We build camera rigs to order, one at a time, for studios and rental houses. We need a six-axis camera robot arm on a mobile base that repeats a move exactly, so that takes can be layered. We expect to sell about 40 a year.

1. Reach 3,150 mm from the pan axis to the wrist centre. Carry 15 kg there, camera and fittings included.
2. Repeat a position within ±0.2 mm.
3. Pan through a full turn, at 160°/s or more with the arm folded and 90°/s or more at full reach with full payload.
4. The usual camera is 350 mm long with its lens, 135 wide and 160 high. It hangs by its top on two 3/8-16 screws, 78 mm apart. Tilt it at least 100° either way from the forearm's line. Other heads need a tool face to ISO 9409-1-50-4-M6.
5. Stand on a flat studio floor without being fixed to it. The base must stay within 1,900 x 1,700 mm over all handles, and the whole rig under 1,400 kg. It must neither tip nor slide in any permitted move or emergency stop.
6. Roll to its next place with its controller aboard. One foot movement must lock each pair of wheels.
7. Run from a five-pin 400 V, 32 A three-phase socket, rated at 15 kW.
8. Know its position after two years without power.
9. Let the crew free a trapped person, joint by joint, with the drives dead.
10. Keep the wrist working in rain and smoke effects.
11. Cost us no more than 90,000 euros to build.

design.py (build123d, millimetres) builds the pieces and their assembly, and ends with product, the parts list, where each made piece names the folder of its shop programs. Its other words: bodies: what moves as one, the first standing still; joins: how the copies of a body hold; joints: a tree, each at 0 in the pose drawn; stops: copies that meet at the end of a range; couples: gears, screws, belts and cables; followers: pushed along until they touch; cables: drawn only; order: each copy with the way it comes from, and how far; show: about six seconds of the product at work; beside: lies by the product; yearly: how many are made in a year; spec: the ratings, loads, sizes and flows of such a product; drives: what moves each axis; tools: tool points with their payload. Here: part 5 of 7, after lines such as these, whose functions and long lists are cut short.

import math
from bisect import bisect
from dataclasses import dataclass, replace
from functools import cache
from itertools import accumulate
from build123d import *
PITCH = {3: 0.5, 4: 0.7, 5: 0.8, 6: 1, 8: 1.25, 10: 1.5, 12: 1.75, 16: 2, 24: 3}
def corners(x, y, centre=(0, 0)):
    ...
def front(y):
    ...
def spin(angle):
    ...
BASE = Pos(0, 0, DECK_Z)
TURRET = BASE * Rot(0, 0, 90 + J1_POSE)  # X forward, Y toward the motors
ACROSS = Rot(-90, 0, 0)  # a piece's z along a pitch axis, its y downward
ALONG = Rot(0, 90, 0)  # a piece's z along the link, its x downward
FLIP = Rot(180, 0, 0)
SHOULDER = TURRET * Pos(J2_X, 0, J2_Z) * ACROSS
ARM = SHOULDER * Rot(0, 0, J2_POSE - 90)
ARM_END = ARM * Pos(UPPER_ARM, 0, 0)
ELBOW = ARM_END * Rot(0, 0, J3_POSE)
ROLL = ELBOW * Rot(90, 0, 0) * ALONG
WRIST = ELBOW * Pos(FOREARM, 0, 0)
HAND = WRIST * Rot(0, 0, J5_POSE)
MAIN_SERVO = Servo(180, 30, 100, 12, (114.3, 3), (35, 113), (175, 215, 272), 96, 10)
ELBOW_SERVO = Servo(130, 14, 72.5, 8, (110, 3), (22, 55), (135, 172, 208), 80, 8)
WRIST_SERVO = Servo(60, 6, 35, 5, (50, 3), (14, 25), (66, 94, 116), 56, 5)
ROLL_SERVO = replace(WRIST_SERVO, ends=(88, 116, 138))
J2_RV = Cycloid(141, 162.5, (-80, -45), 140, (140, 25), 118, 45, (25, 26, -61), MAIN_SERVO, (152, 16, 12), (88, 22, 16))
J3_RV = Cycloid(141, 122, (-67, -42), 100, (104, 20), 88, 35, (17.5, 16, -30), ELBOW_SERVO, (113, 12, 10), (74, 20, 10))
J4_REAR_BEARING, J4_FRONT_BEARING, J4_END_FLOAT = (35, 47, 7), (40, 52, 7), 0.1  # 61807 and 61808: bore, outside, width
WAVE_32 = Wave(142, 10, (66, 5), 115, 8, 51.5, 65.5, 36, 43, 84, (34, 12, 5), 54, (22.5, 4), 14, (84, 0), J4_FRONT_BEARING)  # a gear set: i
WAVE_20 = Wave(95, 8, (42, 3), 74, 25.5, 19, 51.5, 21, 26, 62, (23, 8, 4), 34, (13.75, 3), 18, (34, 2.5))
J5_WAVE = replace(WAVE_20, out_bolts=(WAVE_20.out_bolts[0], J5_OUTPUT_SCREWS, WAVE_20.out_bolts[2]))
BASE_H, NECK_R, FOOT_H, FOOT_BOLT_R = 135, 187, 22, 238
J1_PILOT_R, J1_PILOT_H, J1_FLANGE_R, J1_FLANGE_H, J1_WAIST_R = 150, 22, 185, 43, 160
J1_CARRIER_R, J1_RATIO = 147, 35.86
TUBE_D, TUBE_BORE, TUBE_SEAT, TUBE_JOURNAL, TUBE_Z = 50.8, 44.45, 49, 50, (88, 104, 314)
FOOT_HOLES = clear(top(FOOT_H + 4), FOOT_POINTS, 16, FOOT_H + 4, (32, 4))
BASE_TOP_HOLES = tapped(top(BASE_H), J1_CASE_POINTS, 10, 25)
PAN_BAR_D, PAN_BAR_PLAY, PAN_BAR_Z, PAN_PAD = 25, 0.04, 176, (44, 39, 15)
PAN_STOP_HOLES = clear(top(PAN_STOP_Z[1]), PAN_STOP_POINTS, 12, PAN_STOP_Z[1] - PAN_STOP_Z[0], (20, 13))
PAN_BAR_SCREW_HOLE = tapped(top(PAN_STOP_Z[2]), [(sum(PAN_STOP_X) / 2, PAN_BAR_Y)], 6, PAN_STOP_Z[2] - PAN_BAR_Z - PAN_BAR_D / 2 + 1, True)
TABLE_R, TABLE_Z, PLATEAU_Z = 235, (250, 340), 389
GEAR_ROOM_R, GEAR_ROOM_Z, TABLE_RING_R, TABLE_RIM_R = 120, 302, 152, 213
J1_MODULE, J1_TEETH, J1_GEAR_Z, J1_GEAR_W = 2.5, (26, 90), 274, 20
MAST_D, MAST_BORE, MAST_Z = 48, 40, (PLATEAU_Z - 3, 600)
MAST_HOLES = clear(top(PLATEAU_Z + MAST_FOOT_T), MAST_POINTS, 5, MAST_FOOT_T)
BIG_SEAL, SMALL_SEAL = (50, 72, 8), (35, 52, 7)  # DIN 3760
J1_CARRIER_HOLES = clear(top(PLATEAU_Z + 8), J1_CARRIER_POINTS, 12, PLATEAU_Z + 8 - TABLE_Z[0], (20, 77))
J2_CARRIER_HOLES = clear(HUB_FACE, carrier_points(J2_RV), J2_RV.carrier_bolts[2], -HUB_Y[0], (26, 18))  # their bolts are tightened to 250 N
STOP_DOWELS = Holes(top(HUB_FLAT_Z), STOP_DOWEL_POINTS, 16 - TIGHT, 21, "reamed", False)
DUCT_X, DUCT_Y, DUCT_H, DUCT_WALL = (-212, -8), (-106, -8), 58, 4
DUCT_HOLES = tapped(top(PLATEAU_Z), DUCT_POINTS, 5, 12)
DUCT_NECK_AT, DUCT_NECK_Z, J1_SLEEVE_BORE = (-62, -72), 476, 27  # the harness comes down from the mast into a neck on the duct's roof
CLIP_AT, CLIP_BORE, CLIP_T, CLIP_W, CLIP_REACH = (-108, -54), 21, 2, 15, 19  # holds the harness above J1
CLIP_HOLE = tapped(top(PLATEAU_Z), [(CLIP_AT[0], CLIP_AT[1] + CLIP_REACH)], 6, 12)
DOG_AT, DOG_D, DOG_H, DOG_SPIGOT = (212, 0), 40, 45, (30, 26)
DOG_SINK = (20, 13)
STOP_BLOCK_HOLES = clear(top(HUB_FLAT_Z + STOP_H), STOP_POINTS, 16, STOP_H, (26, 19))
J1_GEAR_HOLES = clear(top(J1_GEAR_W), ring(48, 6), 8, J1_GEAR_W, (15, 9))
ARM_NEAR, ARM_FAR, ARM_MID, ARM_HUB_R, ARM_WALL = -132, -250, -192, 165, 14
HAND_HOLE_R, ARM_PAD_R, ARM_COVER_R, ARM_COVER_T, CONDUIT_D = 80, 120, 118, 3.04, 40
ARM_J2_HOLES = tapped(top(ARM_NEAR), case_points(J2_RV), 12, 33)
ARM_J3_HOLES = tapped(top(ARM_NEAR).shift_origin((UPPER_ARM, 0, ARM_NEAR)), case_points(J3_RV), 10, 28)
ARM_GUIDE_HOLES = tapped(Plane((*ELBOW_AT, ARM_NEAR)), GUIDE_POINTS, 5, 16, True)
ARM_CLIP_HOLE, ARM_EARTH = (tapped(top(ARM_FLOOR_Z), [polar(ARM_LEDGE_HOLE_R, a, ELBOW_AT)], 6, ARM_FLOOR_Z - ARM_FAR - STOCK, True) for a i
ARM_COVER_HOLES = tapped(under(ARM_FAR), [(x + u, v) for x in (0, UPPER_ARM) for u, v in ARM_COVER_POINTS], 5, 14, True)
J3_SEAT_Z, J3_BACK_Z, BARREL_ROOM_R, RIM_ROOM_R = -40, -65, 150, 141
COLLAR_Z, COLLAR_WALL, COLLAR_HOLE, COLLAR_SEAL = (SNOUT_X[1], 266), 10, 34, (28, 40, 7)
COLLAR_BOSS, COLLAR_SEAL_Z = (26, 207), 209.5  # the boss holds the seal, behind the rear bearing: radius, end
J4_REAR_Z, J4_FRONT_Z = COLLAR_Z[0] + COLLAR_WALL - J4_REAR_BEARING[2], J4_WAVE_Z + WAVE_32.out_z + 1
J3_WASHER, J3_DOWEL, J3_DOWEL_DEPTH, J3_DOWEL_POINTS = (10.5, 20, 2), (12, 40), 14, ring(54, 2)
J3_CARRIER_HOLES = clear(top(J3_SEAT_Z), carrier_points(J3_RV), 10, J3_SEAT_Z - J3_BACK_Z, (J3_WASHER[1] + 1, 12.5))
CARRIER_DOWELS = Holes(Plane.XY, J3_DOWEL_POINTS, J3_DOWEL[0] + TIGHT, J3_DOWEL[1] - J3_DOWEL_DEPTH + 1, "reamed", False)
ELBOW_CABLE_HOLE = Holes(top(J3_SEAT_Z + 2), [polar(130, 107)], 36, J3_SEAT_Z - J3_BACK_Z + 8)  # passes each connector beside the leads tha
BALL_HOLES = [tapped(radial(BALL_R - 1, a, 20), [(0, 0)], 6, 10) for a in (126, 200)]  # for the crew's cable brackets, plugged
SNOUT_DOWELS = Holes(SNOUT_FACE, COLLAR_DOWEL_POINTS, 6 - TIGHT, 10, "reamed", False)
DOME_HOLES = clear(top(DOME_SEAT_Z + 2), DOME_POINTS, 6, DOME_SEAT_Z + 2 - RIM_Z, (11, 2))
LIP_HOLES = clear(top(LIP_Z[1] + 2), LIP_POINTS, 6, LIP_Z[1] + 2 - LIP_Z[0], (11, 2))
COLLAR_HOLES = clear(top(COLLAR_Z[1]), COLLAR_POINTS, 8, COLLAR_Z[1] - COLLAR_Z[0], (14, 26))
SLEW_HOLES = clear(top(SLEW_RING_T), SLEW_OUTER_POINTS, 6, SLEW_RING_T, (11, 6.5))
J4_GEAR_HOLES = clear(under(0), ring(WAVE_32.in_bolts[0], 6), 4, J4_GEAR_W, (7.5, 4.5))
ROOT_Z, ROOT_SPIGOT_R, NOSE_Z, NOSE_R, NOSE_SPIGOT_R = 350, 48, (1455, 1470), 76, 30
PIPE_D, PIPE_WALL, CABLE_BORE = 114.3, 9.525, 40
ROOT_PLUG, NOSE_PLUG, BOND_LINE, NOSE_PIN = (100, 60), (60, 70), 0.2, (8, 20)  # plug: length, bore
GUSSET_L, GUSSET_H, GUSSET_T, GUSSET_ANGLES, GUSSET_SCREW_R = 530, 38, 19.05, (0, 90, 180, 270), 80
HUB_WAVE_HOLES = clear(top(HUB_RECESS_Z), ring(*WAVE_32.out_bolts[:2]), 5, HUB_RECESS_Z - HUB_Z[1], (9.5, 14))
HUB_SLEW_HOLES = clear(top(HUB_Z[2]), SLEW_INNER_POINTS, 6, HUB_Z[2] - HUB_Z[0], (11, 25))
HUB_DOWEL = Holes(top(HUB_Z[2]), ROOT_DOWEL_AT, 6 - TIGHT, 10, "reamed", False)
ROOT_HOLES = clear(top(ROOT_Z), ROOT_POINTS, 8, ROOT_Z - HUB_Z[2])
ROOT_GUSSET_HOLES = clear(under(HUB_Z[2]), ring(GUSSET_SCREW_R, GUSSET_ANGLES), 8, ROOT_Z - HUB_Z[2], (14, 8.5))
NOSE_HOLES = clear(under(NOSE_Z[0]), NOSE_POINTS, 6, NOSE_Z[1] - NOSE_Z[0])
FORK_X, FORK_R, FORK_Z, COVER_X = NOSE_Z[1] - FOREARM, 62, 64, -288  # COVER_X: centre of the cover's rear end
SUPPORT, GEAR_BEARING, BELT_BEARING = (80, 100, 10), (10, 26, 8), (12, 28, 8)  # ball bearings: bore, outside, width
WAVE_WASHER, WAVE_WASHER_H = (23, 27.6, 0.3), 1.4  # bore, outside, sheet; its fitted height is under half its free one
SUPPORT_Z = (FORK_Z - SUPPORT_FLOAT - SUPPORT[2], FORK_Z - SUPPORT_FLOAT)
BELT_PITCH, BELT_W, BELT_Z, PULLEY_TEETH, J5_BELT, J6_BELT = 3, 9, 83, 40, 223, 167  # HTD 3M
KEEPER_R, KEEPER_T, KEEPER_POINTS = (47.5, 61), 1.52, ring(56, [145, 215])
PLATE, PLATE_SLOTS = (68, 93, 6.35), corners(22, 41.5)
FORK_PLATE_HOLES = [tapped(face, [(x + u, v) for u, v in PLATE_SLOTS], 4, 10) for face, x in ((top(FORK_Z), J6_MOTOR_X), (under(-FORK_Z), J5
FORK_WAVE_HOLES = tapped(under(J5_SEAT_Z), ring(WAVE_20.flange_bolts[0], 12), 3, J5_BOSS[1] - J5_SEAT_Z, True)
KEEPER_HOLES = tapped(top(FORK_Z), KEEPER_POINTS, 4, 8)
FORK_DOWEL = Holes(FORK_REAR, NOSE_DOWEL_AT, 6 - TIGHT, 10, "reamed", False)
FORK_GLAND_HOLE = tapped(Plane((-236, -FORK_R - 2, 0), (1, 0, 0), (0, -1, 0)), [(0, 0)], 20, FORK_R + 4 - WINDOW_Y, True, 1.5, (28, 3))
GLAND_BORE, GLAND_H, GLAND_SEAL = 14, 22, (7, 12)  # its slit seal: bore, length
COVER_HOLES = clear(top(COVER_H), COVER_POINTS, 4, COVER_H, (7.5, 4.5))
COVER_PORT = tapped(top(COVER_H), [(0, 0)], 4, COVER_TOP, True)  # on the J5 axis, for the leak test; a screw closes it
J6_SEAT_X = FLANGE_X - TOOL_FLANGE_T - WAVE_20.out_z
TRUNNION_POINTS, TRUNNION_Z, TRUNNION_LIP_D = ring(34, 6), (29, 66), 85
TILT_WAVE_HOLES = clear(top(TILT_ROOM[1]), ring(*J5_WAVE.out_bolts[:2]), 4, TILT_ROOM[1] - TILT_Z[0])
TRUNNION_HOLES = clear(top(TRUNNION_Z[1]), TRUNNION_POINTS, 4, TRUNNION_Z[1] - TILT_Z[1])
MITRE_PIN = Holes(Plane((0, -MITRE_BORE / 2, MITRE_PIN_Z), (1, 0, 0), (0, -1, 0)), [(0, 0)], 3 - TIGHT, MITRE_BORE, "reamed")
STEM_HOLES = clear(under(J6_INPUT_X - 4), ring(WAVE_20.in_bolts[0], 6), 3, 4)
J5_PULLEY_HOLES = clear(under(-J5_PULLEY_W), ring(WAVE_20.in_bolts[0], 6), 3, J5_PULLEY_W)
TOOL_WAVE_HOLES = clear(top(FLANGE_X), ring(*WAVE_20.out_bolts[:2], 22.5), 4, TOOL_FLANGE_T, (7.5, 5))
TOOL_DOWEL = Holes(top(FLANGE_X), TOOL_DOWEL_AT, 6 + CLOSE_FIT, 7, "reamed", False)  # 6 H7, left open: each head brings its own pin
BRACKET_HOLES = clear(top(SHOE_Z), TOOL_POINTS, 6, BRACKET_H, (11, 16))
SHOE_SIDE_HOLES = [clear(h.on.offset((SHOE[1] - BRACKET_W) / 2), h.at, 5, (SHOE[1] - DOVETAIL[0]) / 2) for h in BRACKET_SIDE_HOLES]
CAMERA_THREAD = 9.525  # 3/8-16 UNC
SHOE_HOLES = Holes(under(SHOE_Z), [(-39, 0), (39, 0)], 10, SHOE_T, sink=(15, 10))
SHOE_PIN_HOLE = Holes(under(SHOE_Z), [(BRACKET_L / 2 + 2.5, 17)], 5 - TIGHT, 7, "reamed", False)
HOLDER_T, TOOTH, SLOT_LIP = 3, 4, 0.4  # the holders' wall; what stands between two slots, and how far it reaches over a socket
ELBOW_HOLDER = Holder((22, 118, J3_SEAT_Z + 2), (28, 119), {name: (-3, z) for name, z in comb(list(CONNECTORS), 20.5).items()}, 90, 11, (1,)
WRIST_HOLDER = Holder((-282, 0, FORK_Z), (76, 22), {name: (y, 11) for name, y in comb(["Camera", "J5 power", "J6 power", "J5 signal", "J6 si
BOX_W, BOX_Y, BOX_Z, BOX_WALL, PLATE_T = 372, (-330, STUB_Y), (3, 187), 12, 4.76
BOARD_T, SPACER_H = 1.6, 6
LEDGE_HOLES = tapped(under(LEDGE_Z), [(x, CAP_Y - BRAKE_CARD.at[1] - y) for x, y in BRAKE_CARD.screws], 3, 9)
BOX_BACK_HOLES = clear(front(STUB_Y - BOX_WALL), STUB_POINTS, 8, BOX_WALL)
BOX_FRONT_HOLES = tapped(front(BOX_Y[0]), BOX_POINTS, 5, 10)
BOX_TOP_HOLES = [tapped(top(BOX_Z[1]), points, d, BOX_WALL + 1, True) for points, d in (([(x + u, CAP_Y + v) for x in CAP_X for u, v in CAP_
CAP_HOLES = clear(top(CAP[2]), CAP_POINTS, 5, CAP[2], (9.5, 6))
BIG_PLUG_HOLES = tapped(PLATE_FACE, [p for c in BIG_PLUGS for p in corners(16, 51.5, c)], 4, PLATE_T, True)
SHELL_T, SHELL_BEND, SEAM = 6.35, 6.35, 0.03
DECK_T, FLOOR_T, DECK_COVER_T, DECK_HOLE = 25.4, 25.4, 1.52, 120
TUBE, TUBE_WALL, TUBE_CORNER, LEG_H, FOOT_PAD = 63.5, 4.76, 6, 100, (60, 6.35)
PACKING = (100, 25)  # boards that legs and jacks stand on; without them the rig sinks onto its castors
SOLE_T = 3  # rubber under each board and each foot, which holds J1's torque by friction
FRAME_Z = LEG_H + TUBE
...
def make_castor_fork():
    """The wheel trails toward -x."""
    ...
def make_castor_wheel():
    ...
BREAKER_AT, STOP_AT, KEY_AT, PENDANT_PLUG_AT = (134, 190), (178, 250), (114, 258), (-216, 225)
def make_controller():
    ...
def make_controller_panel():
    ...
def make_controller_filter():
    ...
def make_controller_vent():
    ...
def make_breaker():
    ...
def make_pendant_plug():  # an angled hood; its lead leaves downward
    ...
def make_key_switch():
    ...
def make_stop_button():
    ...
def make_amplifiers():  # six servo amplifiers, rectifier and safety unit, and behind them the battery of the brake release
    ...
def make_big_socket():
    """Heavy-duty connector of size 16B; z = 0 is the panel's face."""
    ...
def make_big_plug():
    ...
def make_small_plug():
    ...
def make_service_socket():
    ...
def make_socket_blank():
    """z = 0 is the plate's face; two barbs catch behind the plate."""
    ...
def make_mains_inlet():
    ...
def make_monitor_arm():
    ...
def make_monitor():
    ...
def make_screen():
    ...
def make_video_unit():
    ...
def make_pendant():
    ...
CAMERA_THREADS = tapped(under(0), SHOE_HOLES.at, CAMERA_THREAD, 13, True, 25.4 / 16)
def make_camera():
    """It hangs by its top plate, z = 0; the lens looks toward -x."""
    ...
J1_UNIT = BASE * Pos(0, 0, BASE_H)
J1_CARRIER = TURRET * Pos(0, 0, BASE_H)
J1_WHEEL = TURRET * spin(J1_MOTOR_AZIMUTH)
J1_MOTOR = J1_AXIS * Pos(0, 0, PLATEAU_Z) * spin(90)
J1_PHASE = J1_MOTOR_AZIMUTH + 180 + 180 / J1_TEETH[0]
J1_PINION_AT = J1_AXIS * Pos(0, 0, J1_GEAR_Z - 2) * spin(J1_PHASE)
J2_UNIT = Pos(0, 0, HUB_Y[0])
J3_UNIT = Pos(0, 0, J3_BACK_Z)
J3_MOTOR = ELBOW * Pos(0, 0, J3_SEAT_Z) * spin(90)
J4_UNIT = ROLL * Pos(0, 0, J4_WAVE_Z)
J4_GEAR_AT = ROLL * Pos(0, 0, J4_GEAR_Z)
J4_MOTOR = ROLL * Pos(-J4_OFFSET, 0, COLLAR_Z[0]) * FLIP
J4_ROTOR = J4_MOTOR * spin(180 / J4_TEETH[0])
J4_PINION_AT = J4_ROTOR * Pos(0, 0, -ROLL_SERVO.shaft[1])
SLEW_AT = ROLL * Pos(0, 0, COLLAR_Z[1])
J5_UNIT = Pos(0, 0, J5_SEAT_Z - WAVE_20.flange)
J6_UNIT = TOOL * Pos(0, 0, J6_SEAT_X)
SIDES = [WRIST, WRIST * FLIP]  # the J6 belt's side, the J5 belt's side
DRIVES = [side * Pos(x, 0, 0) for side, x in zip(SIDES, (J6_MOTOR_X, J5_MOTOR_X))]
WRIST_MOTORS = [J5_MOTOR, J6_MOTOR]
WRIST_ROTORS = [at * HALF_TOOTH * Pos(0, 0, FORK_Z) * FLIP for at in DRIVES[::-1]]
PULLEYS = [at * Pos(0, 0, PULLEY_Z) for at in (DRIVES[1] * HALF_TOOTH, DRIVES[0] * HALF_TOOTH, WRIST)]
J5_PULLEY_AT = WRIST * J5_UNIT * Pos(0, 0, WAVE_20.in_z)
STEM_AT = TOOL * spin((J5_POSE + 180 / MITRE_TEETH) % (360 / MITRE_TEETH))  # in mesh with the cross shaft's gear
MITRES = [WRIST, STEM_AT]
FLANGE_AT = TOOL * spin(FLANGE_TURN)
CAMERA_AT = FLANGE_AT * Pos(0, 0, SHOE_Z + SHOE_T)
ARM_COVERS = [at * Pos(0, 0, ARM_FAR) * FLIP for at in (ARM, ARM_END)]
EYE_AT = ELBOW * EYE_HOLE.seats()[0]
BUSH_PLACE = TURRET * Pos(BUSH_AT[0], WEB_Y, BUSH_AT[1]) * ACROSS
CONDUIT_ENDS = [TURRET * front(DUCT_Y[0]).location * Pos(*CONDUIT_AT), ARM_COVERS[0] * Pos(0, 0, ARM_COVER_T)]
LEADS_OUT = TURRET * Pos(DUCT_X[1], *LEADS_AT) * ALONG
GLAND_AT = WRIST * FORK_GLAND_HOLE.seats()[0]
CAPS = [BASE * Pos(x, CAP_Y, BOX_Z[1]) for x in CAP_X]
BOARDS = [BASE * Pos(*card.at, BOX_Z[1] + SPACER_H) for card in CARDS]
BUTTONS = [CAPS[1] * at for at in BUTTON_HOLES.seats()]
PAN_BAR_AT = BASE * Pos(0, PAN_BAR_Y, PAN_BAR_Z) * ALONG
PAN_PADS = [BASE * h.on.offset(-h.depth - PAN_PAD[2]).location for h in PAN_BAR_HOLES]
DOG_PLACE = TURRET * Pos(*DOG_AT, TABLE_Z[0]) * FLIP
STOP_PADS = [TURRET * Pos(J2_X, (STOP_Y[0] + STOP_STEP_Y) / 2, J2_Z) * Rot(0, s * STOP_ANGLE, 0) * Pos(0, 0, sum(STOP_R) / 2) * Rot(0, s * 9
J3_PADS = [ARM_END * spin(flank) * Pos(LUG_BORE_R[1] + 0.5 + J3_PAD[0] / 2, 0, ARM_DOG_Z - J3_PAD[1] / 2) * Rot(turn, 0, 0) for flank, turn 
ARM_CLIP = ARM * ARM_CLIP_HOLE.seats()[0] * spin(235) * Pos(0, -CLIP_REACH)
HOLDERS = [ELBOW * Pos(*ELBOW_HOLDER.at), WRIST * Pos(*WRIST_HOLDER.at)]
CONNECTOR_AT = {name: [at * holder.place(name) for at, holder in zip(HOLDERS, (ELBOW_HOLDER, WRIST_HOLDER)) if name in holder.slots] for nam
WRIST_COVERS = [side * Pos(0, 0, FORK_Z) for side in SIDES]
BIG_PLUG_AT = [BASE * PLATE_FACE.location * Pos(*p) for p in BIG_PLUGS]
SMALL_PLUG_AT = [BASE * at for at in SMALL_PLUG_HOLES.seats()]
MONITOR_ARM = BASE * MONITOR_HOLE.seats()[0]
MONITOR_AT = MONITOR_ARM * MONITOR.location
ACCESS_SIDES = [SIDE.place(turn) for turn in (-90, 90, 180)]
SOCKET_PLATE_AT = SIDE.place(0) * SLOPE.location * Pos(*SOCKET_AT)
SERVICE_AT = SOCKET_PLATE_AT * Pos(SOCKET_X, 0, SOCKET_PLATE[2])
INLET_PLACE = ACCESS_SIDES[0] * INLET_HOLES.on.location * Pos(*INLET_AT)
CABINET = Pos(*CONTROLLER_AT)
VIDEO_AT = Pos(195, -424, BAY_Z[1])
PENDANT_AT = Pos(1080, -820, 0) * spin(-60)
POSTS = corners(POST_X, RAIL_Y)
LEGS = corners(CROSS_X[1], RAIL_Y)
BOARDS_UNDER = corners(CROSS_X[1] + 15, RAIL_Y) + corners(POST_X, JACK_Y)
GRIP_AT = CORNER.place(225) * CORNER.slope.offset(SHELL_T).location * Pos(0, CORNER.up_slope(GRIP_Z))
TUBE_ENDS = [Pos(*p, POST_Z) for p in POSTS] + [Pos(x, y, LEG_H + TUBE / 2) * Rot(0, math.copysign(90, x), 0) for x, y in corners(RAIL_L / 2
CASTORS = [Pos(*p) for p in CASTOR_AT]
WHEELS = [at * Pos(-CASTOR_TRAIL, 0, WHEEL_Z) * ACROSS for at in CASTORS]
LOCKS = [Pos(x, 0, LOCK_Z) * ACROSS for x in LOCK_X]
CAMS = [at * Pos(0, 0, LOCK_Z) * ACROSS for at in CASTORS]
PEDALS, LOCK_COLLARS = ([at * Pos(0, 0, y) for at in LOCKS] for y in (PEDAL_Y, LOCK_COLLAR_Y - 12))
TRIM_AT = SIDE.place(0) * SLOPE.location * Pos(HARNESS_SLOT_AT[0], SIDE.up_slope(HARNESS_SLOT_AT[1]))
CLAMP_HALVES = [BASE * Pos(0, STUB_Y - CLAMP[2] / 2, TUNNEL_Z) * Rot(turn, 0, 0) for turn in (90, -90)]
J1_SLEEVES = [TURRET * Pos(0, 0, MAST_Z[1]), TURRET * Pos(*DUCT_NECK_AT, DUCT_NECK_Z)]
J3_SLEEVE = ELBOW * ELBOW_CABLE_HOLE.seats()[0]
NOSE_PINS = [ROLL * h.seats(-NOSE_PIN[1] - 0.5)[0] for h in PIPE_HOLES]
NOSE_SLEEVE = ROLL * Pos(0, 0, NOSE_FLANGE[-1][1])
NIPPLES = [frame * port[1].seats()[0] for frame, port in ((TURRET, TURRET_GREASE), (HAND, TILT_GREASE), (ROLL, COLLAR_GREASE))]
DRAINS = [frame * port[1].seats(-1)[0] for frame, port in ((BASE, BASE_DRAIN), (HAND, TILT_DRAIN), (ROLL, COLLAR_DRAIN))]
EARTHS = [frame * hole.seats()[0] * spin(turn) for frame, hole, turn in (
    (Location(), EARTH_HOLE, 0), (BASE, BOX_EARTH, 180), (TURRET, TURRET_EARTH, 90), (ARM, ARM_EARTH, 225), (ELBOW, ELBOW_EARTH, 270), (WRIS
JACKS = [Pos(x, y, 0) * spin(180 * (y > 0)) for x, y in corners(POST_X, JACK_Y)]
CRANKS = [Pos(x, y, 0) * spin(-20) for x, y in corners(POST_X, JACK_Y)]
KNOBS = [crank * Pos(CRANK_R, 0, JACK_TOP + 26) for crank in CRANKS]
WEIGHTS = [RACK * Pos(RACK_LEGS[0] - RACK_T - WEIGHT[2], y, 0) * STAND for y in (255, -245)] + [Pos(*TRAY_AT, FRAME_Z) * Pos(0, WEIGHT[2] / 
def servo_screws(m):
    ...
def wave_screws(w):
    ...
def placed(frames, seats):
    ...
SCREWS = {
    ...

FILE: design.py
    "Face cover screw": (button, 5, 8, placed(ACCESS_SIDES[0], FACE_COVER_HOLES.seats(FACE_COVER_T))),
    "Socket plate screw": (button, 6, 12, placed(SIDE.place(0), SOCKET_PLATE_HOLES.seats(SOCKET_PLATE[2]))),
    "Socket screw": (button, 4, 8, placed(SOCKET_PLATE_AT, SOCKET_HOLES.seats(3))),
    "Inlet screw": (button, 5, 12, placed(ACCESS_SIDES[0], INLET_HOLES.seats(5))),
    "Deck cover screw": (button, 6, 10, DECK_HOLES[1].seats(DECK_COVER_T)),
    "Controller screw": (screw, 6, 10, SHELF_HOLES.seats(4)),
    "Earth screw": (screw, 6, 10, placed(EARTHS, [Pos(0, 0, 1)])),
    "Foot bolt": (screw, 16, 45, placed(BASE, FOOT_HOLES.seats())),
    "Box screw": (screw, 8, 25, placed(BASE, BOX_BACK_HOLES.seats())),
    "Connector plate screw": (button, 5, 12, placed(BASE, BOX_FRONT_HOLES.seats(PLATE_T))),
    "Connector screw": (button, 4, 8, placed(BASE, BIG_PLUG_HOLES.seats(4))),
    "Board screw": (screw, 3, 14, placed(BASE, BOX_TOP_HOLES[1].seats(SPACER_H + BOARD_T)) + placed(CAPS[1], LEDGE_HOLES.seats(SPACER_H + BOARD_T))),
    "Cap screw": (screw, 5, 35, placed(CAPS, CAP_HOLES.seats())),
    "J1 case bolt": (screw, 10, 65, placed(BASE, BASE_TOP_HOLES.seats(J1_FLANGE_H))),
    "J1 gear screw": (screw, 8, 20, placed(J1_WHEEL * Pos(0, 0, J1_GEAR_Z), J1_GEAR_HOLES.seats())),
    "J1 carrier bolt": (screw, 12, 90, placed(TURRET, J1_CARRIER_HOLES.seats())),
    "J1 motor bolt": (screw, 12, 50, placed(J1_MOTOR, servo_screws(MAIN_SERVO))),
    "J1 pinion screw": (set_screw, 8, 8, placed(J1_PINION_AT, pinion_screw_hole(*J1_PINION[2:]).seats(0.5))),
    "Dog screw": (screw, 12, 80, [DOG_PLACE * Pos(0, 0, DOG_H - DOG_SINK[1])]),
    "Pan stop bolt": (screw, 12, 40, placed(BASE, PAN_STOP_HOLES.seats())),
    "Pan bar screw": (set_screw, 6, 10, [BASE * Pos(*PAN_BAR_SCREW_HOLE.at[0], PAN_BAR_Z + (PAN_BAR_D - PAN_BAR_PLAY) / 2 + 10)]),
    "Duct screw": (screw, 5, 20, placed(TURRET, DUCT_HOLES.seats(11))),
    "Mast screw, thread lock": (screw, 5, 20, placed(TURRET, MAST_HOLES.seats())),
    "Clip screw": (screw, 6, 12, placed(TURRET, CLIP_HOLE.seats(CLIP_T)) + placed(ARM, ARM_CLIP_HOLE.seats(CLIP_T))),
    "Stop bolt": (screw, 16, 55, placed(TURRET, STOP_BLOCK_HOLES.seats())),
    "J2 case bolt": (screw, 12, 65, placed(ARM, ARM_J2_HOLES.seats(J2_RV.flange_z[1] - J2_RV.flange_z[0]))),
    "J2 carrier bolt": (screw, J2_RV.carrier_bolts[2], 60, placed(TURRET, J2_CARRIER_HOLES.seats())),
    "J2 motor bolt": (screw, 12, 50, placed(SHOULDER, servo_screws(MAIN_SERVO))),
    "J2 input screw": (screw, 10, 35, placed(SHOULDER * J2_UNIT, input_screw_hole(J2_RV).seats())),
    "J3 input screw": (screw, 8, 30, placed(ELBOW * J3_UNIT, input_screw_hole(J3_RV).seats())),
    "Arm cover screw": (button, 5, 12, placed(ARM, ARM_COVER_HOLES.seats(ARM_COVER_T))),
    "J3 case bolt": (screw, 10, 50, placed(ARM, ARM_J3_HOLES.seats(J3_RV.flange_z[1] - J3_RV.flange_z[0]))),
    "Guide screw": (button, 5, 12, placed(ARM, ARM_GUIDE_HOLES.seats(HOLDER_T))),
    "Holder screw": (button, 4, 10, placed(ELBOW, ELBOW_HOLDER.threads.seats(HOLDER_T)) + placed(WRIST, WRIST_HOLDER.threads.seats(HOLDER_T))),
    "J3 carrier bolt": (screw, 10, 30, placed(ELBOW, J3_CARRIER_HOLES.seats(J3_WASHER[2]))),
    "J3 motor screw": (screw, 8, 30, placed(J3_MOTOR, servo_screws(ELBOW_SERVO))),
    "Dome screw": (screw, 6, 25, placed(ELBOW, DOME_HOLES.seats())),
    "Lip screw": (screw, 6, 20, placed(ELBOW, LIP_HOLES.seats())),
    "Ball plug": (set_screw, 6, 6, placed(ELBOW, [h.seats(-1)[0] for h in BALL_HOLES])),
    "Collar screw": (screw, 8, 40, placed(ROLL, COLLAR_HOLES.seats())),
    "J4 motor screw": (screw, 5, 14, placed(J4_MOTOR, servo_screws(ROLL_SERVO))),
    "J4 pinion screw": (set_screw, 4, 5, placed(J4_PINION_AT, pinion_screw_hole(*J4_PINION[2:]).seats())),
    "J4 gear screw": (screw, 4, 12, placed(J4_GEAR_AT, J4_GEAR_HOLES.seats())),
    "J4 flange screw": (screw, 5, 20, placed(J4_UNIT, wave_screws(WAVE_32))),
    "J4 output screw": (screw, 5, 20, placed(ROLL, HUB_WAVE_HOLES.seats())),
    "Slew outer screw": (screw, 6, 30, placed(SLEW_AT, SLEW_HOLES.seats())),
    "Slew inner screw": (screw, 6, 35, placed(ROLL, HUB_SLEW_HOLES.seats())),
    "Gusset screw": (screw, 8, 25, placed(ROLL, ROOT_GUSSET_HOLES.seats())),
    "Root screw": (screw, 8, 30, placed(ROLL, ROOT_HOLES.seats())),
    "Nose screw": (screw, 6, 30, placed(ROLL, NOSE_HOLES.seats())),
    "J5 flange screw": (screw, 3, 16, placed(WRIST, FORK_WAVE_HOLES.seats(WAVE_20.flange))),
    "J5 output screw": (screw, 4, 12, placed(HAND, TILT_WAVE_HOLES.seats())),
    "J5 pulley screw": (screw, 3, 14, placed(J5_PULLEY_AT, J5_PULLEY_HOLES.seats())),
    "Trunnion screw": (screw, 4, 30, placed(HAND, TRUNNION_HOLES.seats())),
    "Keeper screw": (button, 4, 8, placed(WRIST, KEEPER_HOLES.seats(KEEPER_T))),
    "Stem screw": (screw, 3, 8, placed(STEM_AT, STEM_HOLES.seats())),
    "J6 flange screw": (screw, 3, 16, placed(J6_UNIT, wave_screws(WAVE_20))),
    "J6 output screw": (screw, 4, 12, placed(FLANGE_AT, TOOL_WAVE_HOLES.seats())),
    "Wrist motor screw": (screw, 5, 12, placed(WRIST_MOTORS, servo_screws(WRIST_SERVO))),
    "Pulley screw": (set_screw, 4, 4, placed(PULLEYS, PULLEY_SCREW_HOLE.seats())),
    "Motor plate screw": (screw, 4, 14, placed(WRIST, [at for h in FORK_PLATE_HOLES[::-1] for at in h.seats(PLATE[2])])),
    "Wrist cover screw": (screw, 4, 35, placed(WRIST_COVERS, COVER_HOLES.seats())),
    "Port screw": (button, 4, 6, placed(WRIST_COVERS, COVER_PORT.seats())),
    "Bracket screw": (screw, 6, 30, placed(FLANGE_AT, BRACKET_HOLES.seats())),
    "Shoe screw": (screw, 5, 25, placed(FLANGE_AT, [at for h in SHOE_SIDE_HOLES for at in h.seats()])),
    "Camera screw": (screw, CAMERA_THREAD, 15.875, placed(FLANGE_AT, SHOE_HOLES.seats())),
}


def screws(name):
    kind, d, length, seats = SCREWS[name]
    return [at * kind(d, length) for at in seats]


def copies(part, places):
    return [at * part for at in places]


if __name__ == "__main__":
    assembly = Compound(children=[
        Pos(0, RAIL_Y, LEG_H + TUBE / 2) * ALONG * make_lock_rail(),  # Lock rail-1
        Pos(0, -RAIL_Y, LEG_H + TUBE / 2) * ALONG * make_rail(),  # Rail-1
        *copies(make_corner_plate(), [Pos(*p, CORNER_PLATE_Z) for p in corners(sum(CROSS_X) / 2, SPAN - SEAM - CORNER_PLATE[1] / 2)]),  # Corner plate
        *copies(make_cross_tube(), [Pos(s * x, 0, LEG_H + TUBE / 2) * ACROSS for s in (-1, 1) for x in CROSS_X]),  # Cross tube
        *copies(make_leg(), [Pos(*p) for p in LEGS]),  # Leg
        *copies(make_foot_pad(), [Pos(*p, PACKING[1] + SOLE_T) for p in LEGS]),  # Foot pad
        *copies(make_foot_sole(), [Pos(*p, PACKING[1]) for p in LEGS]),  # Foot sole
        *copies(make_packing(), [Pos(*p, SOLE_T) for p in BOARDS_UNDER]),  # Packing
        *copies(make_packing_mat(), [Pos(*p) for p in BOARDS_UNDER]),  # Packing mat
        *copies(make_lashing_eye(), [Pos(*p, FRAME_Z) for p in corners(LASHING_X, RAIL_Y)]),  # Lashing eye
        *copies(make_post(), [Pos(*p) for p in POSTS]),  # Post
        *copies(make_tube_cap(), TUBE_ENDS),  # Tube cap
        *copies(make_push_bar(), [Pos(s * POST_X, 0, BAR_Z) * ACROSS for s in (-1, 1)]),  # Push bar
        RACK * make_ballast_rack(),  # Ballast rack-1
        Pos(*TRAY_AT, FRAME_Z) * make_ballast_tray(),  # Ballast tray-1
        *copies(make_ballast(), WEIGHTS),  # Ballast
        *copies(make_ballast_handle(), placed(WEIGHTS, [Pos(0, WEIGHT[1] - 18, WEIGHT[2] / 2) * ALONG])),  # Ballast handle
        Location() * make_floor_plate(),  # Floor plate-1
        *copies(make_column(), [Pos(s * (BAY_X + COLUMN[0] / 2), y, 0) for s in (1, -1) for y in COLUMN_Y]),  # Column
        Location() * make_shelf(),  # Shelf-1
        Location() * make_bay_hood(),  # Bay hood-1
        Location() * make_deck(),  # Deck-1
        SIDE.place(0) * make_bay_panel(),  # Bay panel-1
        ACCESS_SIDES[0] * make_mains_panel(),  # Mains panel-1
        *copies(make_side_panel(), ACCESS_SIDES[1:]),  # Side panel
        *copies(make_corner_panel(), [CORNER.place(turn) for turn in (45, 135, 225, 315)]),  # Corner panel
        GRIP_AT * make_grip(),  # Grip-1
        *copies(make_access_panel(), placed(ACCESS_SIDES, [SLOPE.location])),  # Access panel
        SOCKET_PLATE_AT * make_socket_plate(),  # Socket plate-1
        ACCESS_SIDES[0] * SLOPE.location * make_face_cover(),  # Face cover-1
        *copies(make_socket_blank(), [SOCKET_PLATE_AT * Pos(*p, SOCKET_PLATE[2]) for p in SPARE_WAYS]),  # Socket blank
        SERVICE_AT * make_service_socket(),  # Service socket-1
        INLET_PLACE * make_mains_inlet(),  # Mains inlet-1
        TRIM_AT * make_edge_trim(),  # Edge trim-1
        *copies(make_earth_lug(), EARTHS),  # Earth lug
        BASE * make_deck_cover(),  # Deck cover-1
        *copies(make_jack_tube(), JACKS),  # Jack tube
        *copies(make_jack_leg(), JACKS),  # Jack leg
        *copies(make_jack_sole(), JACKS),  # Jack sole
        *copies(make_jack_crank(), CRANKS),  # Jack crank
        *copies(make_jack_knob(), KNOBS),  # Jack knob
        *copies(make_castor_plate(), CASTORS),  # Castor plate
        *copies(make_castor_fork(), CASTORS),  # Castor fork
        *copies(make_castor_wheel(), WHEELS),  # Castor wheel
        *copies(make_castor_cam(), CAMS),  # Castor cam
        *copies(make_lock_rod(), LOCKS),  # Lock rod
        *copies(make_lock_pedal(), PEDALS),  # Lock pedal
        *copies(make_lock_collar(), LOCK_COLLARS),  # Lock collar
        CABINET * make_controller(),  # Controller-1
        CABINET * make_amplifiers(),  # Amplifiers-1
        CABINET * make_controller_panel(),  # Controller panel-1
        CABINET * make_controller_filter(),  # Controller filter-1
        CABINET * make_controller_vent(),  # Controller vent-1
        CABINET * Pos(BREAKER_AT[0], -4, BREAKER_AT[1]) * make_breaker(),  # Breaker-1

        CABINET * front(-4).location * Pos(*STOP_AT) * make_stop_button(),  # Stop button-1
        CABINET * front(-4).location * Pos(*KEY_AT) * make_key_switch(),  # Key switch-1
        CABINET * front(0).location * Pos(*PENDANT_PLUG_AT) * make_pendant_plug(),  # Pendant plug-1
        PENDANT_AT * make_pendant(),  # Pendant-1
        PENDANT_AT * Pos(50, 124, 52) * make_stop_button(),  # Pendant stop button-1
        VIDEO_AT * make_video_unit(),  # Video unit-1
        BASE * make_base(),  # Base-1
        BASE * make_connector_box(),  # Connector box-1
        *copies(make_harness_clamp(), CLAMP_HALVES),  # Harness clamp
        BASE * make_connector_plate(),  # Connector plate-1
        *copies(make_big_socket(), BIG_PLUG_AT),  # Harness socket
        *copies(make_big_plug(), BIG_PLUG_AT),  # Harness plug
        *copies(make_small_plug(), SMALL_PLUG_AT),  # Round connector
        *copies(sleeve(3.2, 6, SPACER_H), placed(BASE, BOX_TOP_HOLES[1].seats()) + placed(CAPS[1], LEDGE_HOLES.seats())),  # Board spacer
        BOARDS[0] * make_encoder_battery_board(),  # Encoder battery board-1
        BOARDS[1] * make_brake_release_board(),  # Brake release board-1
        CAPS[0] * make_battery_cap(),  # Battery cap-1
        CAPS[1] * make_brake_cap(),  # Brake cap-1
        *copies(make_cap_gasket(), CAPS),  # Cap gasket
        *copies(make_button_body(), BUTTONS),  # Release button body
        *copies(make_button_plunger(), BUTTONS),  # Release button
        *copies(make_button_nut(), BUTTONS),  # Release button nut
        MONITOR_ARM * make_monitor_arm(),  # Monitor arm-1
        MONITOR_AT * make_monitor(),  # Monitor-1
        MONITOR_AT * make_screen(),  # Monitor screen-1
        BASE * make_cable_tube(),  # Cable tube-1
        *copies(make_tube_bush(), [BASE * Pos(0, 0, TUBE_Z[2]), BASE * Pos(0, 0, TUBE_Z[0]) * FLIP]),  # Tube bush
        BASE * make_pan_stop_bracket(),  # Pan stop bracket-1
        BASE * make_pan_stop_slider(),  # Pan stop slider-1
        PAN_BAR_AT * make_pan_stop_bar(),  # Pan stop bar-1
        *copies(make_pan_stop_pad(), PAN_PADS),  # Pan stop pad
        J1_UNIT * make_j1_case(),  # J1 reducer case-1
        J1_UNIT * Pos(0, 0, -10) * o_ring(J1_PILOT_R),  # J1 reducer O ring-1
        J1_CARRIER * make_j1_carrier(),  # J1 reducer carrier-1
        J1_WHEEL * Pos(0, 0, BASE_H) * make_j1_sleeve(),  # J1 reducer input-1
        J1_WHEEL * Pos(0, 0, J1_GEAR_Z) * make_j1_gear(),  # J1 gear-1
        J1_PINION_AT * make_j1_pinion(),  # J1 pinion-1
        TURRET * make_turret(),  # Turret-1
        *copies(shaft_seal(BIG_SEAL), [TURRET * Pos(0, 0, GEAR_ROOM_Z + BIG_SEAL[2]) * FLIP, SHOULDER * Pos(0, 0, BIG_SEAL[2] - 38) * FLIP]),  # Large seal
        *copies(servo_stator(MAIN_SERVO), [J1_MOTOR, SHOULDER]),  # Main motor stator
        *copies(servo_rotor(MAIN_SERVO), [J1_MOTOR * spin(J1_PHASE - 90), SHOULDER]),  # Main motor rotor
        *copies(servo_brake(MAIN_SERVO), [J1_MOTOR, SHOULDER]),  # Main motor brake
        *copies(servo_encoder(MAIN_SERVO), [J1_MOTOR, SHOULDER]),  # Main motor encoder
        BUSH_PLACE * make_cable_bush(),  # Cable bush-1
        DOG_PLACE * make_zero_dog(),  # Zero dog-1
        TURRET * make_stop_block(),  # Stop block-1
        *copies(make_stop_pad(), STOP_PADS),  # Stop pad
        *copies(pin(16, 40), placed(TURRET, STOP_DOWELS.seats(-20))),  # Stop dowel
        TURRET * make_cable_duct(),  # Cable duct-1
        TURRET * make_harness_mast(),  # Harness mast-1
        *copies(harness_sleeve(MAST_BORE, J1_SLEEVE_BORE), J1_SLEEVES),  # Turret cable sleeve
        *copies(make_harness_clip(), [TURRET * Pos(*CLIP_AT, PLATEAU_Z), ARM_CLIP]),  # Harness clip
        ARM_END * make_harness_guide(),  # Harness guide-1
        J3_SLEEVE * harness_sleeve(ELBOW_CABLE_HOLE.d, CLIP_BORE),  # Elbow cable sleeve-1
        HOLDERS[0] * make_elbow_plug_holder(),  # Elbow plug holder-1
        HOLDERS[1] * make_wrist_plug_holder(),  # Wrist plug holder-1
        *copies(make_lead_socket("J4 power"), CONNECTOR_AT["J4 power"]),  # J4 power socket
        *copies(make_lead_plug("J4 power"), CONNECTOR_AT["J4 power"]),  # J4 power plug
        *copies(make_lead_socket("J5 power"), CONNECTOR_AT["J5 power"]),  # J5 power socket
        *copies(make_lead_plug("J5 power"), CONNECTOR_AT["J5 power"]),  # J5 power plug
        *copies(make_lead_socket("J6 power"), CONNECTOR_AT["J6 power"]),  # J6 power socket
        *copies(make_lead_plug("J6 power"), CONNECTOR_AT["J6 power"]),  # J6 power plug
        *copies(make_lead_socket("Camera"), CONNECTOR_AT["Camera"]),  # Camera socket
        *copies(make_lead_plug("Camera"), CONNECTOR_AT["Camera"]),  # Camera plug
        *copies(make_lead_socket("J4 signal"), CONNECTOR_AT["J4 signal"]),  # J4 signal socket
        *copies(make_lead_plug("J4 signal"), CONNECTOR_AT["J4 signal"]),  # J4 signal plug
        *copies(make_lead_socket("J5 signal"), CONNECTOR_AT["J5 signal"]),  # J5 signal socket
        *copies(make_lead_plug("J5 signal"), CONNECTOR_AT["J5 signal"]),  # J5 signal plug
        *copies(make_lead_socket("J6 signal"), CONNECTOR_AT["J6 signal"]),  # J6 signal socket
        *copies(make_lead_plug("J6 signal"), CONNECTOR_AT["J6 signal"]),  # J6 signal plug
        NOSE_SLEEVE * harness_sleeve(CABLE_BORE, 17),  # Wrist cable sleeve-1
        *copies(set_screw(8, 8), DRAINS),  # Drain plug
        LEADS_OUT * grommet(DUCT_WALL),  # Duct grommet-1
        BUSH_PLACE * Pos(0, 0, 7) * grommet(27),  # Bush grommet-1
        CONDUIT_ENDS[0] * conduit_fitting(DUCT_WALL),  # Duct fitting-1
        CONDUIT_ENDS[1] * conduit_fitting(ARM_COVER_T),  # Arm fitting-1
        *copies(make_grease_nipple(), NIPPLES),  # Grease nipple
        ARM * J2_UNIT * cycloid_case(J2_RV),  # J2 reducer case-1
        ARM * Pos(0, 0, ARM_NEAR - 10) * o_ring(J2_RV.pilot[0]),  # J2 reducer O ring-1
        SHOULDER * J2_UNIT * cycloid_carrier(J2_RV),  # J2 reducer carrier-1
        SHOULDER * J2_UNIT * cycloid_input(J2_RV),  # J2 reducer input-1
        ARM * make_upper_arm(),  # Upper arm-1
        ARM_COVERS[0] * make_shoulder_cover(),  # Shoulder cover-1
        ARM_COVERS[1] * make_elbow_cover(),  # Elbow cover-1
        ARM_END * J3_UNIT * cycloid_case(J3_RV),  # J3 reducer case-1
        ARM_END * Pos(0, 0, ARM_NEAR - 10) * o_ring(J3_RV.pilot[0]),  # J3 reducer O ring-1
        ELBOW * J3_UNIT * cycloid_carrier(J3_RV),  # J3 reducer carrier-1
        ELBOW * J3_UNIT * spin(90) * cycloid_input(J3_RV),  # J3 reducer input-1
        *copies(make_j3_dowel(), placed(ELBOW * J3_UNIT, CARRIER_DOWELS.seats())),  # J3 dowel
        ELBOW * make_elbow_housing(),  # Elbow housing-1
        *copies(sleeve(*J3_WASHER), placed(ELBOW, J3_CARRIER_HOLES.seats())),  # J3 washer
        *copies(make_elbow_stop_pad(), J3_PADS),  # Elbow stop pad
        ELBOW * Pos(0, 0, J3_SEAT_Z - 17 + SMALL_SEAL[2]) * FLIP * shaft_seal(SMALL_SEAL),  # Small seal-1
        J3_MOTOR * servo_stator(ELBOW_SERVO),  # Elbow motor stator-1
        J3_MOTOR * servo_rotor(ELBOW_SERVO),  # Elbow motor rotor-1
        J3_MOTOR * servo_brake(ELBOW_SERVO),  # Elbow motor brake-1
        J3_MOTOR * servo_encoder(ELBOW_SERVO),  # Elbow motor encoder-1
        J3_MOTOR * make_motor_plug(),  # Elbow motor plug-1
        ELBOW * make_dome(),  # Dome-1
        EYE_AT * make_eye_bolt(),  # Lifting eye-1
        ROLL * make_collar(),  # Collar-1
        *copies(pin(6, 16), placed(ELBOW, SNOUT_DOWELS.seats(-9))),  # Collar dowel
        ROLL * Pos(0, 0, COLLAR_SEAL_Z) * shaft_seal(COLLAR_SEAL),  # Collar seal-1
        J4_MOTOR * servo_stator(ROLL_SERVO),  # Roll motor stator-1
        J4_ROTOR * servo_rotor(ROLL_SERVO),  # Roll motor rotor-1
        J4_MOTOR * servo_brake(ROLL_SERVO),  # Roll motor brake-1
        J4_MOTOR * servo_encoder(ROLL_SERVO),  # Roll motor encoder-1
        *copies(servo_stator(WRIST_SERVO), WRIST_MOTORS),  # Wrist motor stator
        *copies(servo_rotor(WRIST_SERVO), WRIST_ROTORS),  # Wrist motor rotor
        *copies(servo_brake(WRIST_SERVO), WRIST_MOTORS),  # Wrist motor brake
        *copies(servo_encoder(WRIST_SERVO), WRIST_MOTORS),  # Wrist motor encoder
        J4_PINION_AT * make_j4_pinion(),  # J4 pinion-1
        J4_GEAR_AT * make_j4_gear(),  # J4 gear-1
        J4_UNIT * wave_housing(WAVE_32),  # J4 reducer housing-1
        J4_UNIT * wave_output(WAVE_32),  # J4 reducer output-1
        J4_UNIT * wave_input(WAVE_32),  # J4 reducer input-1
        ROLL * Pos(0, 0, J4_REAR_Z) * bearing_ring(J4_REAR_BEARING, False),  # J4 rear bearing outer ring-1
        ROLL * Pos(0, 0, J4_REAR_Z) * bearing_ring(J4_REAR_BEARING, True),  # J4 rear bearing inner ring-1
        ROLL * Pos(0, 0, J4_FRONT_Z) * bearing_ring(J4_FRONT_BEARING, False),  # J4 front bearing outer ring-1
        ROLL * Pos(0, 0, J4_FRONT_Z) * bearing_ring(J4_FRONT_BEARING, True),  # J4 front bearing inner ring-1
        SLEW_AT * make_slew_outer_ring(),  # Slewing ring outer-1
        SLEW_AT * make_slew_inner_ring(),  # Slewing ring inner-1
        ROLL * make_forearm_hub(),  # Forearm hub-1
        ROLL * make_cable_liner(),  # Cable liner-1
        ROLL * make_root_flange(),  # Root flange-1
        ROLL * make_forearm_tube(),  # Forearm tube-1
        *copies(make_gusset(), [ROLL * spin(a) * Plane((PIPE_D / 2, -GUSSET_T / 2, ROOT_Z), (0, 0, 1), (0, 1, 0)).location for a in GUSSET_ANGLES]),  # Gusset
        ROLL * make_nose_flange(),  # Nose flange-1
        *copies(pin(*NOSE_PIN), NOSE_PINS),  # Nose pin
        *copies(pin(6, 16), placed(ROLL, HUB_DOWEL.seats(-9)) + placed(WRIST, FORK_DOWEL.seats(-9))),  # Forearm dowel
        WRIST * make_wrist_fork(),  # Wrist fork-1
        GLAND_AT * gland(FORK_GLAND_HOLE.d, GLAND_BORE, 26, GLAND_H, 8),  # Wrist gland-1
        GLAND_AT * Pos(0, 0, GLAND_H - GLAND_SEAL[1]) * sleeve(GLAND_SEAL[0], GLAND_BORE, GLAND_SEAL[1]),  # Gland seal-1
        *copies(make_wrist_gasket(), WRIST_COVERS),  # Wrist gasket
        *copies(make_wrist_cover(), WRIST_COVERS),  # Wrist cover
        *copies(make_motor_plate(), placed(DRIVES[::-1], [Pos(0, 0, FORK_Z)])),  # Motor plate
        *copies(make_pulley(), PULLEYS),  # Pulley
        SIDES[1] * Pos(0, 0, BELT_Z) * make_belt(J5_BELT),  # J5 belt-1
        SIDES[0] * Pos(0, 0, BELT_Z) * make_belt(J6_BELT),  # J6 belt-1
        J5_PULLEY_AT * make_j5_pulley(),  # J5 pulley-1
        WRIST * J5_UNIT * wave_housing(J5_WAVE),  # J5 reducer housing-1
        HAND * J5_UNIT * wave_output(J5_WAVE),  # J5 reducer output-1
        WRIST * J5_UNIT * wave_input(J5_WAVE),  # J5 reducer input-1
        HAND * make_tilting_body(),  # Tilting body-1
        HAND * make_trunnion(),  # Trunnion-1
        HAND * make_bearing_spacer(),  # Bearing spacer-1
        WRIST * Pos(0, 0, FORK_Z) * make_bearing_keeper(),  # Bearing keeper-1
        WRIST * Pos(0, 0, SUPPORT_Z[0]) * bearing_ring(SUPPORT, False),  # Support bearing outer ring-1
        WRIST * Pos(0, 0, SUPPORT_Z[0]) * bearing_ring(SUPPORT, True),  # Support bearing inner ring-1
        WRIST * Pos(0, 0, TRUNNION_Z[0]) * bearing_ring(GEAR_BEARING, False),  # Shaft bearing outer ring-1
        WRIST * Pos(0, 0, TRUNNION_Z[0]) * bearing_ring(GEAR_BEARING, True),  # Shaft bearing inner ring-1
        WRIST * Pos(0, 0, BELT_BEARING_Z) * bearing_ring(BELT_BEARING, False),  # Belt bearing outer ring-1
        WRIST * Pos(0, 0, BELT_BEARING_Z) * bearing_ring(BELT_BEARING, True),  # Belt bearing inner ring-1
        WRIST * Pos(0, 0, BELT_BEARING_Z - WAVE_WASHER_H) * make_wave_washer(),  # Wave washer-1
        WRIST * make_cross_shaft(),  # Cross shaft-1
        WRIST * make_key(),  # Key-1
        STEM_AT * make_bevel_stem(),  # Bevel stem-1
        *copies(make_mitre_gear(), MITRES),  # Mitre gear
        *copies(pin(3, 20), placed(MITRES, MITRE_PIN.seats(-15))),  # Mitre pin
        J6_UNIT * wave_housing(WAVE_20),  # J6 reducer housing-1
        J6_UNIT * wave_output(WAVE_20),  # J6 reducer output-1
        STEM_AT * Pos(0, 0, J6_SEAT_X) * wave_input(WAVE_20),  # J6 reducer input-1
        FLANGE_AT * make_tool_flange(),  # Tool flange-1
        FLANGE_AT * TOOL_DOWEL.seats(-6)[0] * pin(6, 12),  # Tool dowel-1
        FLANGE_AT * make_camera_bracket(),  # Camera bracket-1
        FLANGE_AT * make_camera_shoe(),  # Camera shoe-1
        FLANGE_AT * SHOE_PIN_HOLE.seats(-6)[0] * pin(5, 12),  # Shoe pin-1
        CAMERA_AT * make_camera(),  # Camera-1
        *screws("Castor screw"),  # Castor screw
        *screws("Lock screw"),  # Lock screw
        *screws("Jack screw"),  # Jack screw
        *screws("Access screw"),  # Access screw
        *screws("Face cover screw"),  # Face cover screw
        *screws("Socket plate screw"),  # Socket plate screw
        *screws("Socket screw"),  # Socket screw
        *screws("Inlet screw"),  # Inlet screw
        *screws("Deck cover screw"),  # Deck cover screw
        *screws("Controller screw"),  # Controller screw
        *screws("Earth screw"),  # Earth screw
        *screws("Foot bolt"),  # Foot bolt
        *screws("Box screw"),  # Box screw
        *screws("Connector plate screw"),  # Connector plate screw
        *screws("Connector screw"),  # Connector screw
        *screws("Board screw"),  # Board screw
        *screws("Cap screw"),  # Cap screw
        *screws("J1 case bolt"),  # J1 case bolt
        *screws("J1 gear screw"),  # J1 gear screw
        *screws("J1 carrier bolt"),  # J1 carrier bolt
        *screws("J1 motor bolt"),  # J1 motor bolt
        *screws("J1 pinion screw"),  # J1 pinion screw
        *screws("Dog screw"),  # Dog screw
        *screws("Pan stop bolt"),  # Pan stop bolt
        *screws("Pan bar screw"),  # Pan bar screw
        *screws("Duct screw"),  # Duct screw
        *screws("Mast screw, thread lock"),  # Mast screw, thread lock
        *screws("Clip screw"),  # Clip screw
        *screws("Stop bolt"),  # Stop bolt
        *screws("J2 case bolt"),  # J2 case bolt
        *screws("J2 carrier bolt"),  # J2 carrier bolt
        *screws("J2 motor bolt"),  # J2 motor bolt
        *screws("J2 input screw"),  # J2 input screw
        *screws("J3 input screw"),  # J3 input screw
        *screws("Arm cover screw"),  # Arm cover screw
        *screws("J3 case bolt"),  # J3 case bolt
        *screws("Guide screw"),  # Guide screw
        *screws("Holder screw"),  # Holder screw
        *screws("J3 carrier bolt"),  # J3 carrier bolt
        *screws("J3 motor screw"),  # J3 motor screw
        *screws("Dome screw"),  # Dome screw
        *screws("Lip screw"),  # Lip screw
        *screws("Ball plug"),  # Ball plug
        *screws("Collar screw"),  # Collar screw
        *screws("J4 motor screw"),  # J4 motor screw
        *screws("J4 pinion screw"),  # J4 pinion screw
        *screws("J4 gear screw"),  # J4 gear screw
        *screws("J4 flange screw"),  # J4 flange screw
        *screws("J4 output screw"),  # J4 output screw
        *screws("Slew outer screw"),  # Slew outer screw
        *screws("Slew inner screw"),  # Slew inner screw
        *screws("Gusset screw"),  # Gusset screw
        *screws("Root screw"),  # Root screw
        *screws("Nose screw"),  # Nose screw
        *screws("J5 flange screw"),  # J5 flange screw
        *screws("J5 output screw"),  # J5 output screw
        *screws("J5 pulley screw"),  # J5 pulley screw
        *screws("Trunnion screw"),  # Trunnion screw
        *screws("Keeper screw"),  # Keeper screw
        *screws("Stem screw"),  # Stem screw
        *screws("J6 flange screw"),  # J6 flange screw
        *screws("J6 output screw"),  # J6 output screw
        *screws("Wrist motor screw"),  # Wrist motor screw
        *screws("Pulley screw"),  # Pulley screw
        *screws("Motor plate screw"),  # Motor plate screw
        *screws("Wrist cover screw"),  # Wrist cover screw
        *screws("Port screw"),  # Port screw
        *screws("Bracket screw"),  # Bracket screw
        *screws("Shoe screw"),  # Shoe screw
        *screws("Camera screw"),  # Camera screw
    ])


# ================================================================ product
def xyz(v):
    return [round(c, 4) for c in v]


def spot(place, x=0, y=0, z=0):
    return xyz((place * Pos(x, y, z)).position)


def way(place, x=0, y=0, z=1):
    return xyz(((place * Pos(x, y, z)).position - place.position).normalized())


def named(*items):
    """Copies by name: a screw's name gives all of them, (name, 1, 3) those numbers, any other name its first copy."""
    out = []
    for item in items:
        name, *numbers = (item,) if isinstance(item, str) else item
        out += [f"{name}-{k}" for k in numbers or range(1, len(SCREWS[name][3]) + 1 if name in SCREWS else 2)]
    return out


def each(name, count):
    return (name, *range(1, count + 1))


def threads(*patterns):
    return [{"male": False, "d": h.d, "pitch": h.pitch, "from": spot(at), "to": spot(at, z=h.sink[1] - h.depth)} for h in patterns for at in h.seats()]


def stud(d, length, pitch=0):
    return [{"male": True, "d": d, "pitch": pitch or PITCH[d], "from": [0, 0, 0], "to": [0, 0, -length]}]


BLACK, ZINC, RED, BRIGHT, DARK = "#303032 paint", "zinc steel", "#c8202a plastic", "aluminium", "#1c1c1e plastic"
STEEL, IRON, CAST, ALU = "mild steel S235", "ductile iron", "aluminium A356", "aluminium 6061-T6"
MADE = {
    (STEEL, BLACK): ["Rail", "Lock rail", "Corner plate", "Face cover", "Cross tube", "Leg", "Foot pad", "Tube cap", "Post", "Push bar", "Ballast rack", "Ballast tray", "Ballast", "Ballast handle", "Floor plate", "Column", "Shelf", "Bay hood", "Deck", "Bay panel",
                     "Mains panel", "Side panel", "Corner panel", "Access panel", "Socket plate", "Deck cover", "Connector plate", "Stop block", "Pan stop bracket", "Shoulder cover", "Elbow cover"],
    (IRON, BLACK): ["Base", "Turret"],
    (CAST, BLACK): ["Upper arm", "Elbow housing", "Dome", "Wrist fork"],  # all but the dome are A356-T6, heat treated before they are machined
    (ALU, BLACK): ["Connector box", "Battery cap", "Brake cap", "Collar", "Forearm hub", "Root flange", "Forearm tube", "Gusset", "Nose flange", "Wrist cover", "Tilting body"],
    (ALU, BRIGHT): ["Cable bush", "Motor plate", "J5 pulley", "Trunnion", "Bearing spacer", "Camera bracket", "Camera shoe"],
    (STEEL, "blackened steel"): ["Bearing keeper"],
    ("plywood", "beech"): ["Packing"],
    ("alloy steel 42CrMo4", "steel"): ["J1 gear", "J1 pinion", "J4 gear", "J4 pinion"],
    ("steel C45", "blackened steel"): ["Cable tube", "Zero dog", "Pan stop slider", "Cross shaft", "Bevel stem", "Tool flange"],
    ("acetal (POM)", "white plastic"): ["Cable liner"],
    ("PA12", BLACK): ["Cable duct", "Harness mast"],
    ("PA12", "white plastic"): ["Harness guide", "Elbow plug holder", "Wrist plug holder"],
    ("rubber NBR", "black rubber"): ["Wrist gasket", "Cap gasket", "Harness clamp", "Foot sole", "Packing mat", "Stop pad", "Pan stop pad", "Elbow stop pad"],
    ("FR4", "green plastic"): ["Encoder battery board", "Brake release board"],
}
pieces = {name: {"folder": name.lower().replace(" ", "_"), "material": material, "finish": finish} for (material, finish), names in MADE.items() for name in names}


def buy(name, material, parts, **words):
    """Parts of one bought unit, by piece: grams, finish, threads."""
    for piece, (grams, finish, *listed) in parts.items():
        pieces[piece] = {"bought": name, "material": material, "finish": finish, "grams": grams, **({"threads": listed[0]} if listed else {}), **words}

for name, (kind, d, length, _) in SCREWS.items():
    pieces[name] = {"bought": f"{ {screw: 'ISO4762', button: 'ISO7380', set_screw: 'ISO4026'}[kind]} M{d}x{length}", "finish": "blackened steel"}
pieces["Camera screw"] = {"bought": "socket cap screw 3/8-16 UNC x 5/8", "material": "steel", "finish": "blackened steel", "grams": 17, "threads": stud(CAMERA_THREAD, SCREWS["Camera screw"][2], CAMERA_THREADS.pitch)}
pieces |= {"Collar dowel": {"bought": "ISO2338 6x16"}, "Mitre pin": {"bought": "ISO2338 3x20"},
           "Forearm dowel": {"bought": "ISO2338 6x16"}, "Stop dowel": {"bought": "ISO2338 16x40"}, "Shoe pin": {"bought": "ISO2338 5x12"}, "Nose pin": {"bought": "ISO2338 8x20"},
           **{f"{name} bearing {side} ring": {"bought": f"BEARING {size}"} for name, size in (("Shaft", 6000), ("Belt", 6001)) for side in ("outer", "inner")}}  # with rubber seals (2RS), which keep the mitre gears' grease from the belt
for size, m, name, grams in (("Main", MAIN_SERVO, "180 mm flange, 5 kW, 24 N m, 4500 rpm", (14500, 7000, 3000, 500)), ("Elbow", ELBOW_SERVO, "130 mm flange, 3 kW, 9.6 N m, 5000 rpm", (6200, 3000, 1500, 300)),
                           ("Roll", ROLL_SERVO, "60 mm flange, 600 W, 1.91 N m, 6000 rpm", (1200, 520, 370, 100)), ("Wrist", WRIST_SERVO, "60 mm flange, 400 W, 1.27 N m, 6000 rpm", (850, 380, 370, 100))):
    buy(f"AC servo motor, {name}, 400 V, with shaft seal, 24 V spring brake and absolute encoder", "steel",
        {f"{size} motor stator": (grams[0], BLACK), f"{size} motor rotor": (grams[1], "steel", threads(shaft_end_hole(m))), f"{size} motor brake": (grams[2], BLACK), f"{size} motor encoder": (grams[3], BLACK)})
buy(pieces["Elbow motor stator"]["bought"], "PA6", {"Elbow motor plug": (30, DARK)})
buy(f"cycloidal reducer, hollow, size 200, {J1_RATIO} to 1, 1960 N m, with main bearings", "steel",
    {"J1 reducer case": (26000, BLACK), "J1 reducer carrier": (33000, BLACK, threads(J1_THREADS)), "J1 reducer input": (4500, "steel", threads(J1_SLEEVE_THREADS)), "J1 reducer O ring": (7, "black rubber")})
buy(f"cycloidal reducer, size 320, {J2_RV.ratio} to 1, 3136 N m, with main bearings", "steel",
    {"J2 reducer case": (16000, BLACK), "J2 reducer carrier": (27000, "steel", threads(carrier_holes(J2_RV))), "J2 reducer input": (1000, "steel"), "J2 reducer O ring": (6, "black rubber")})
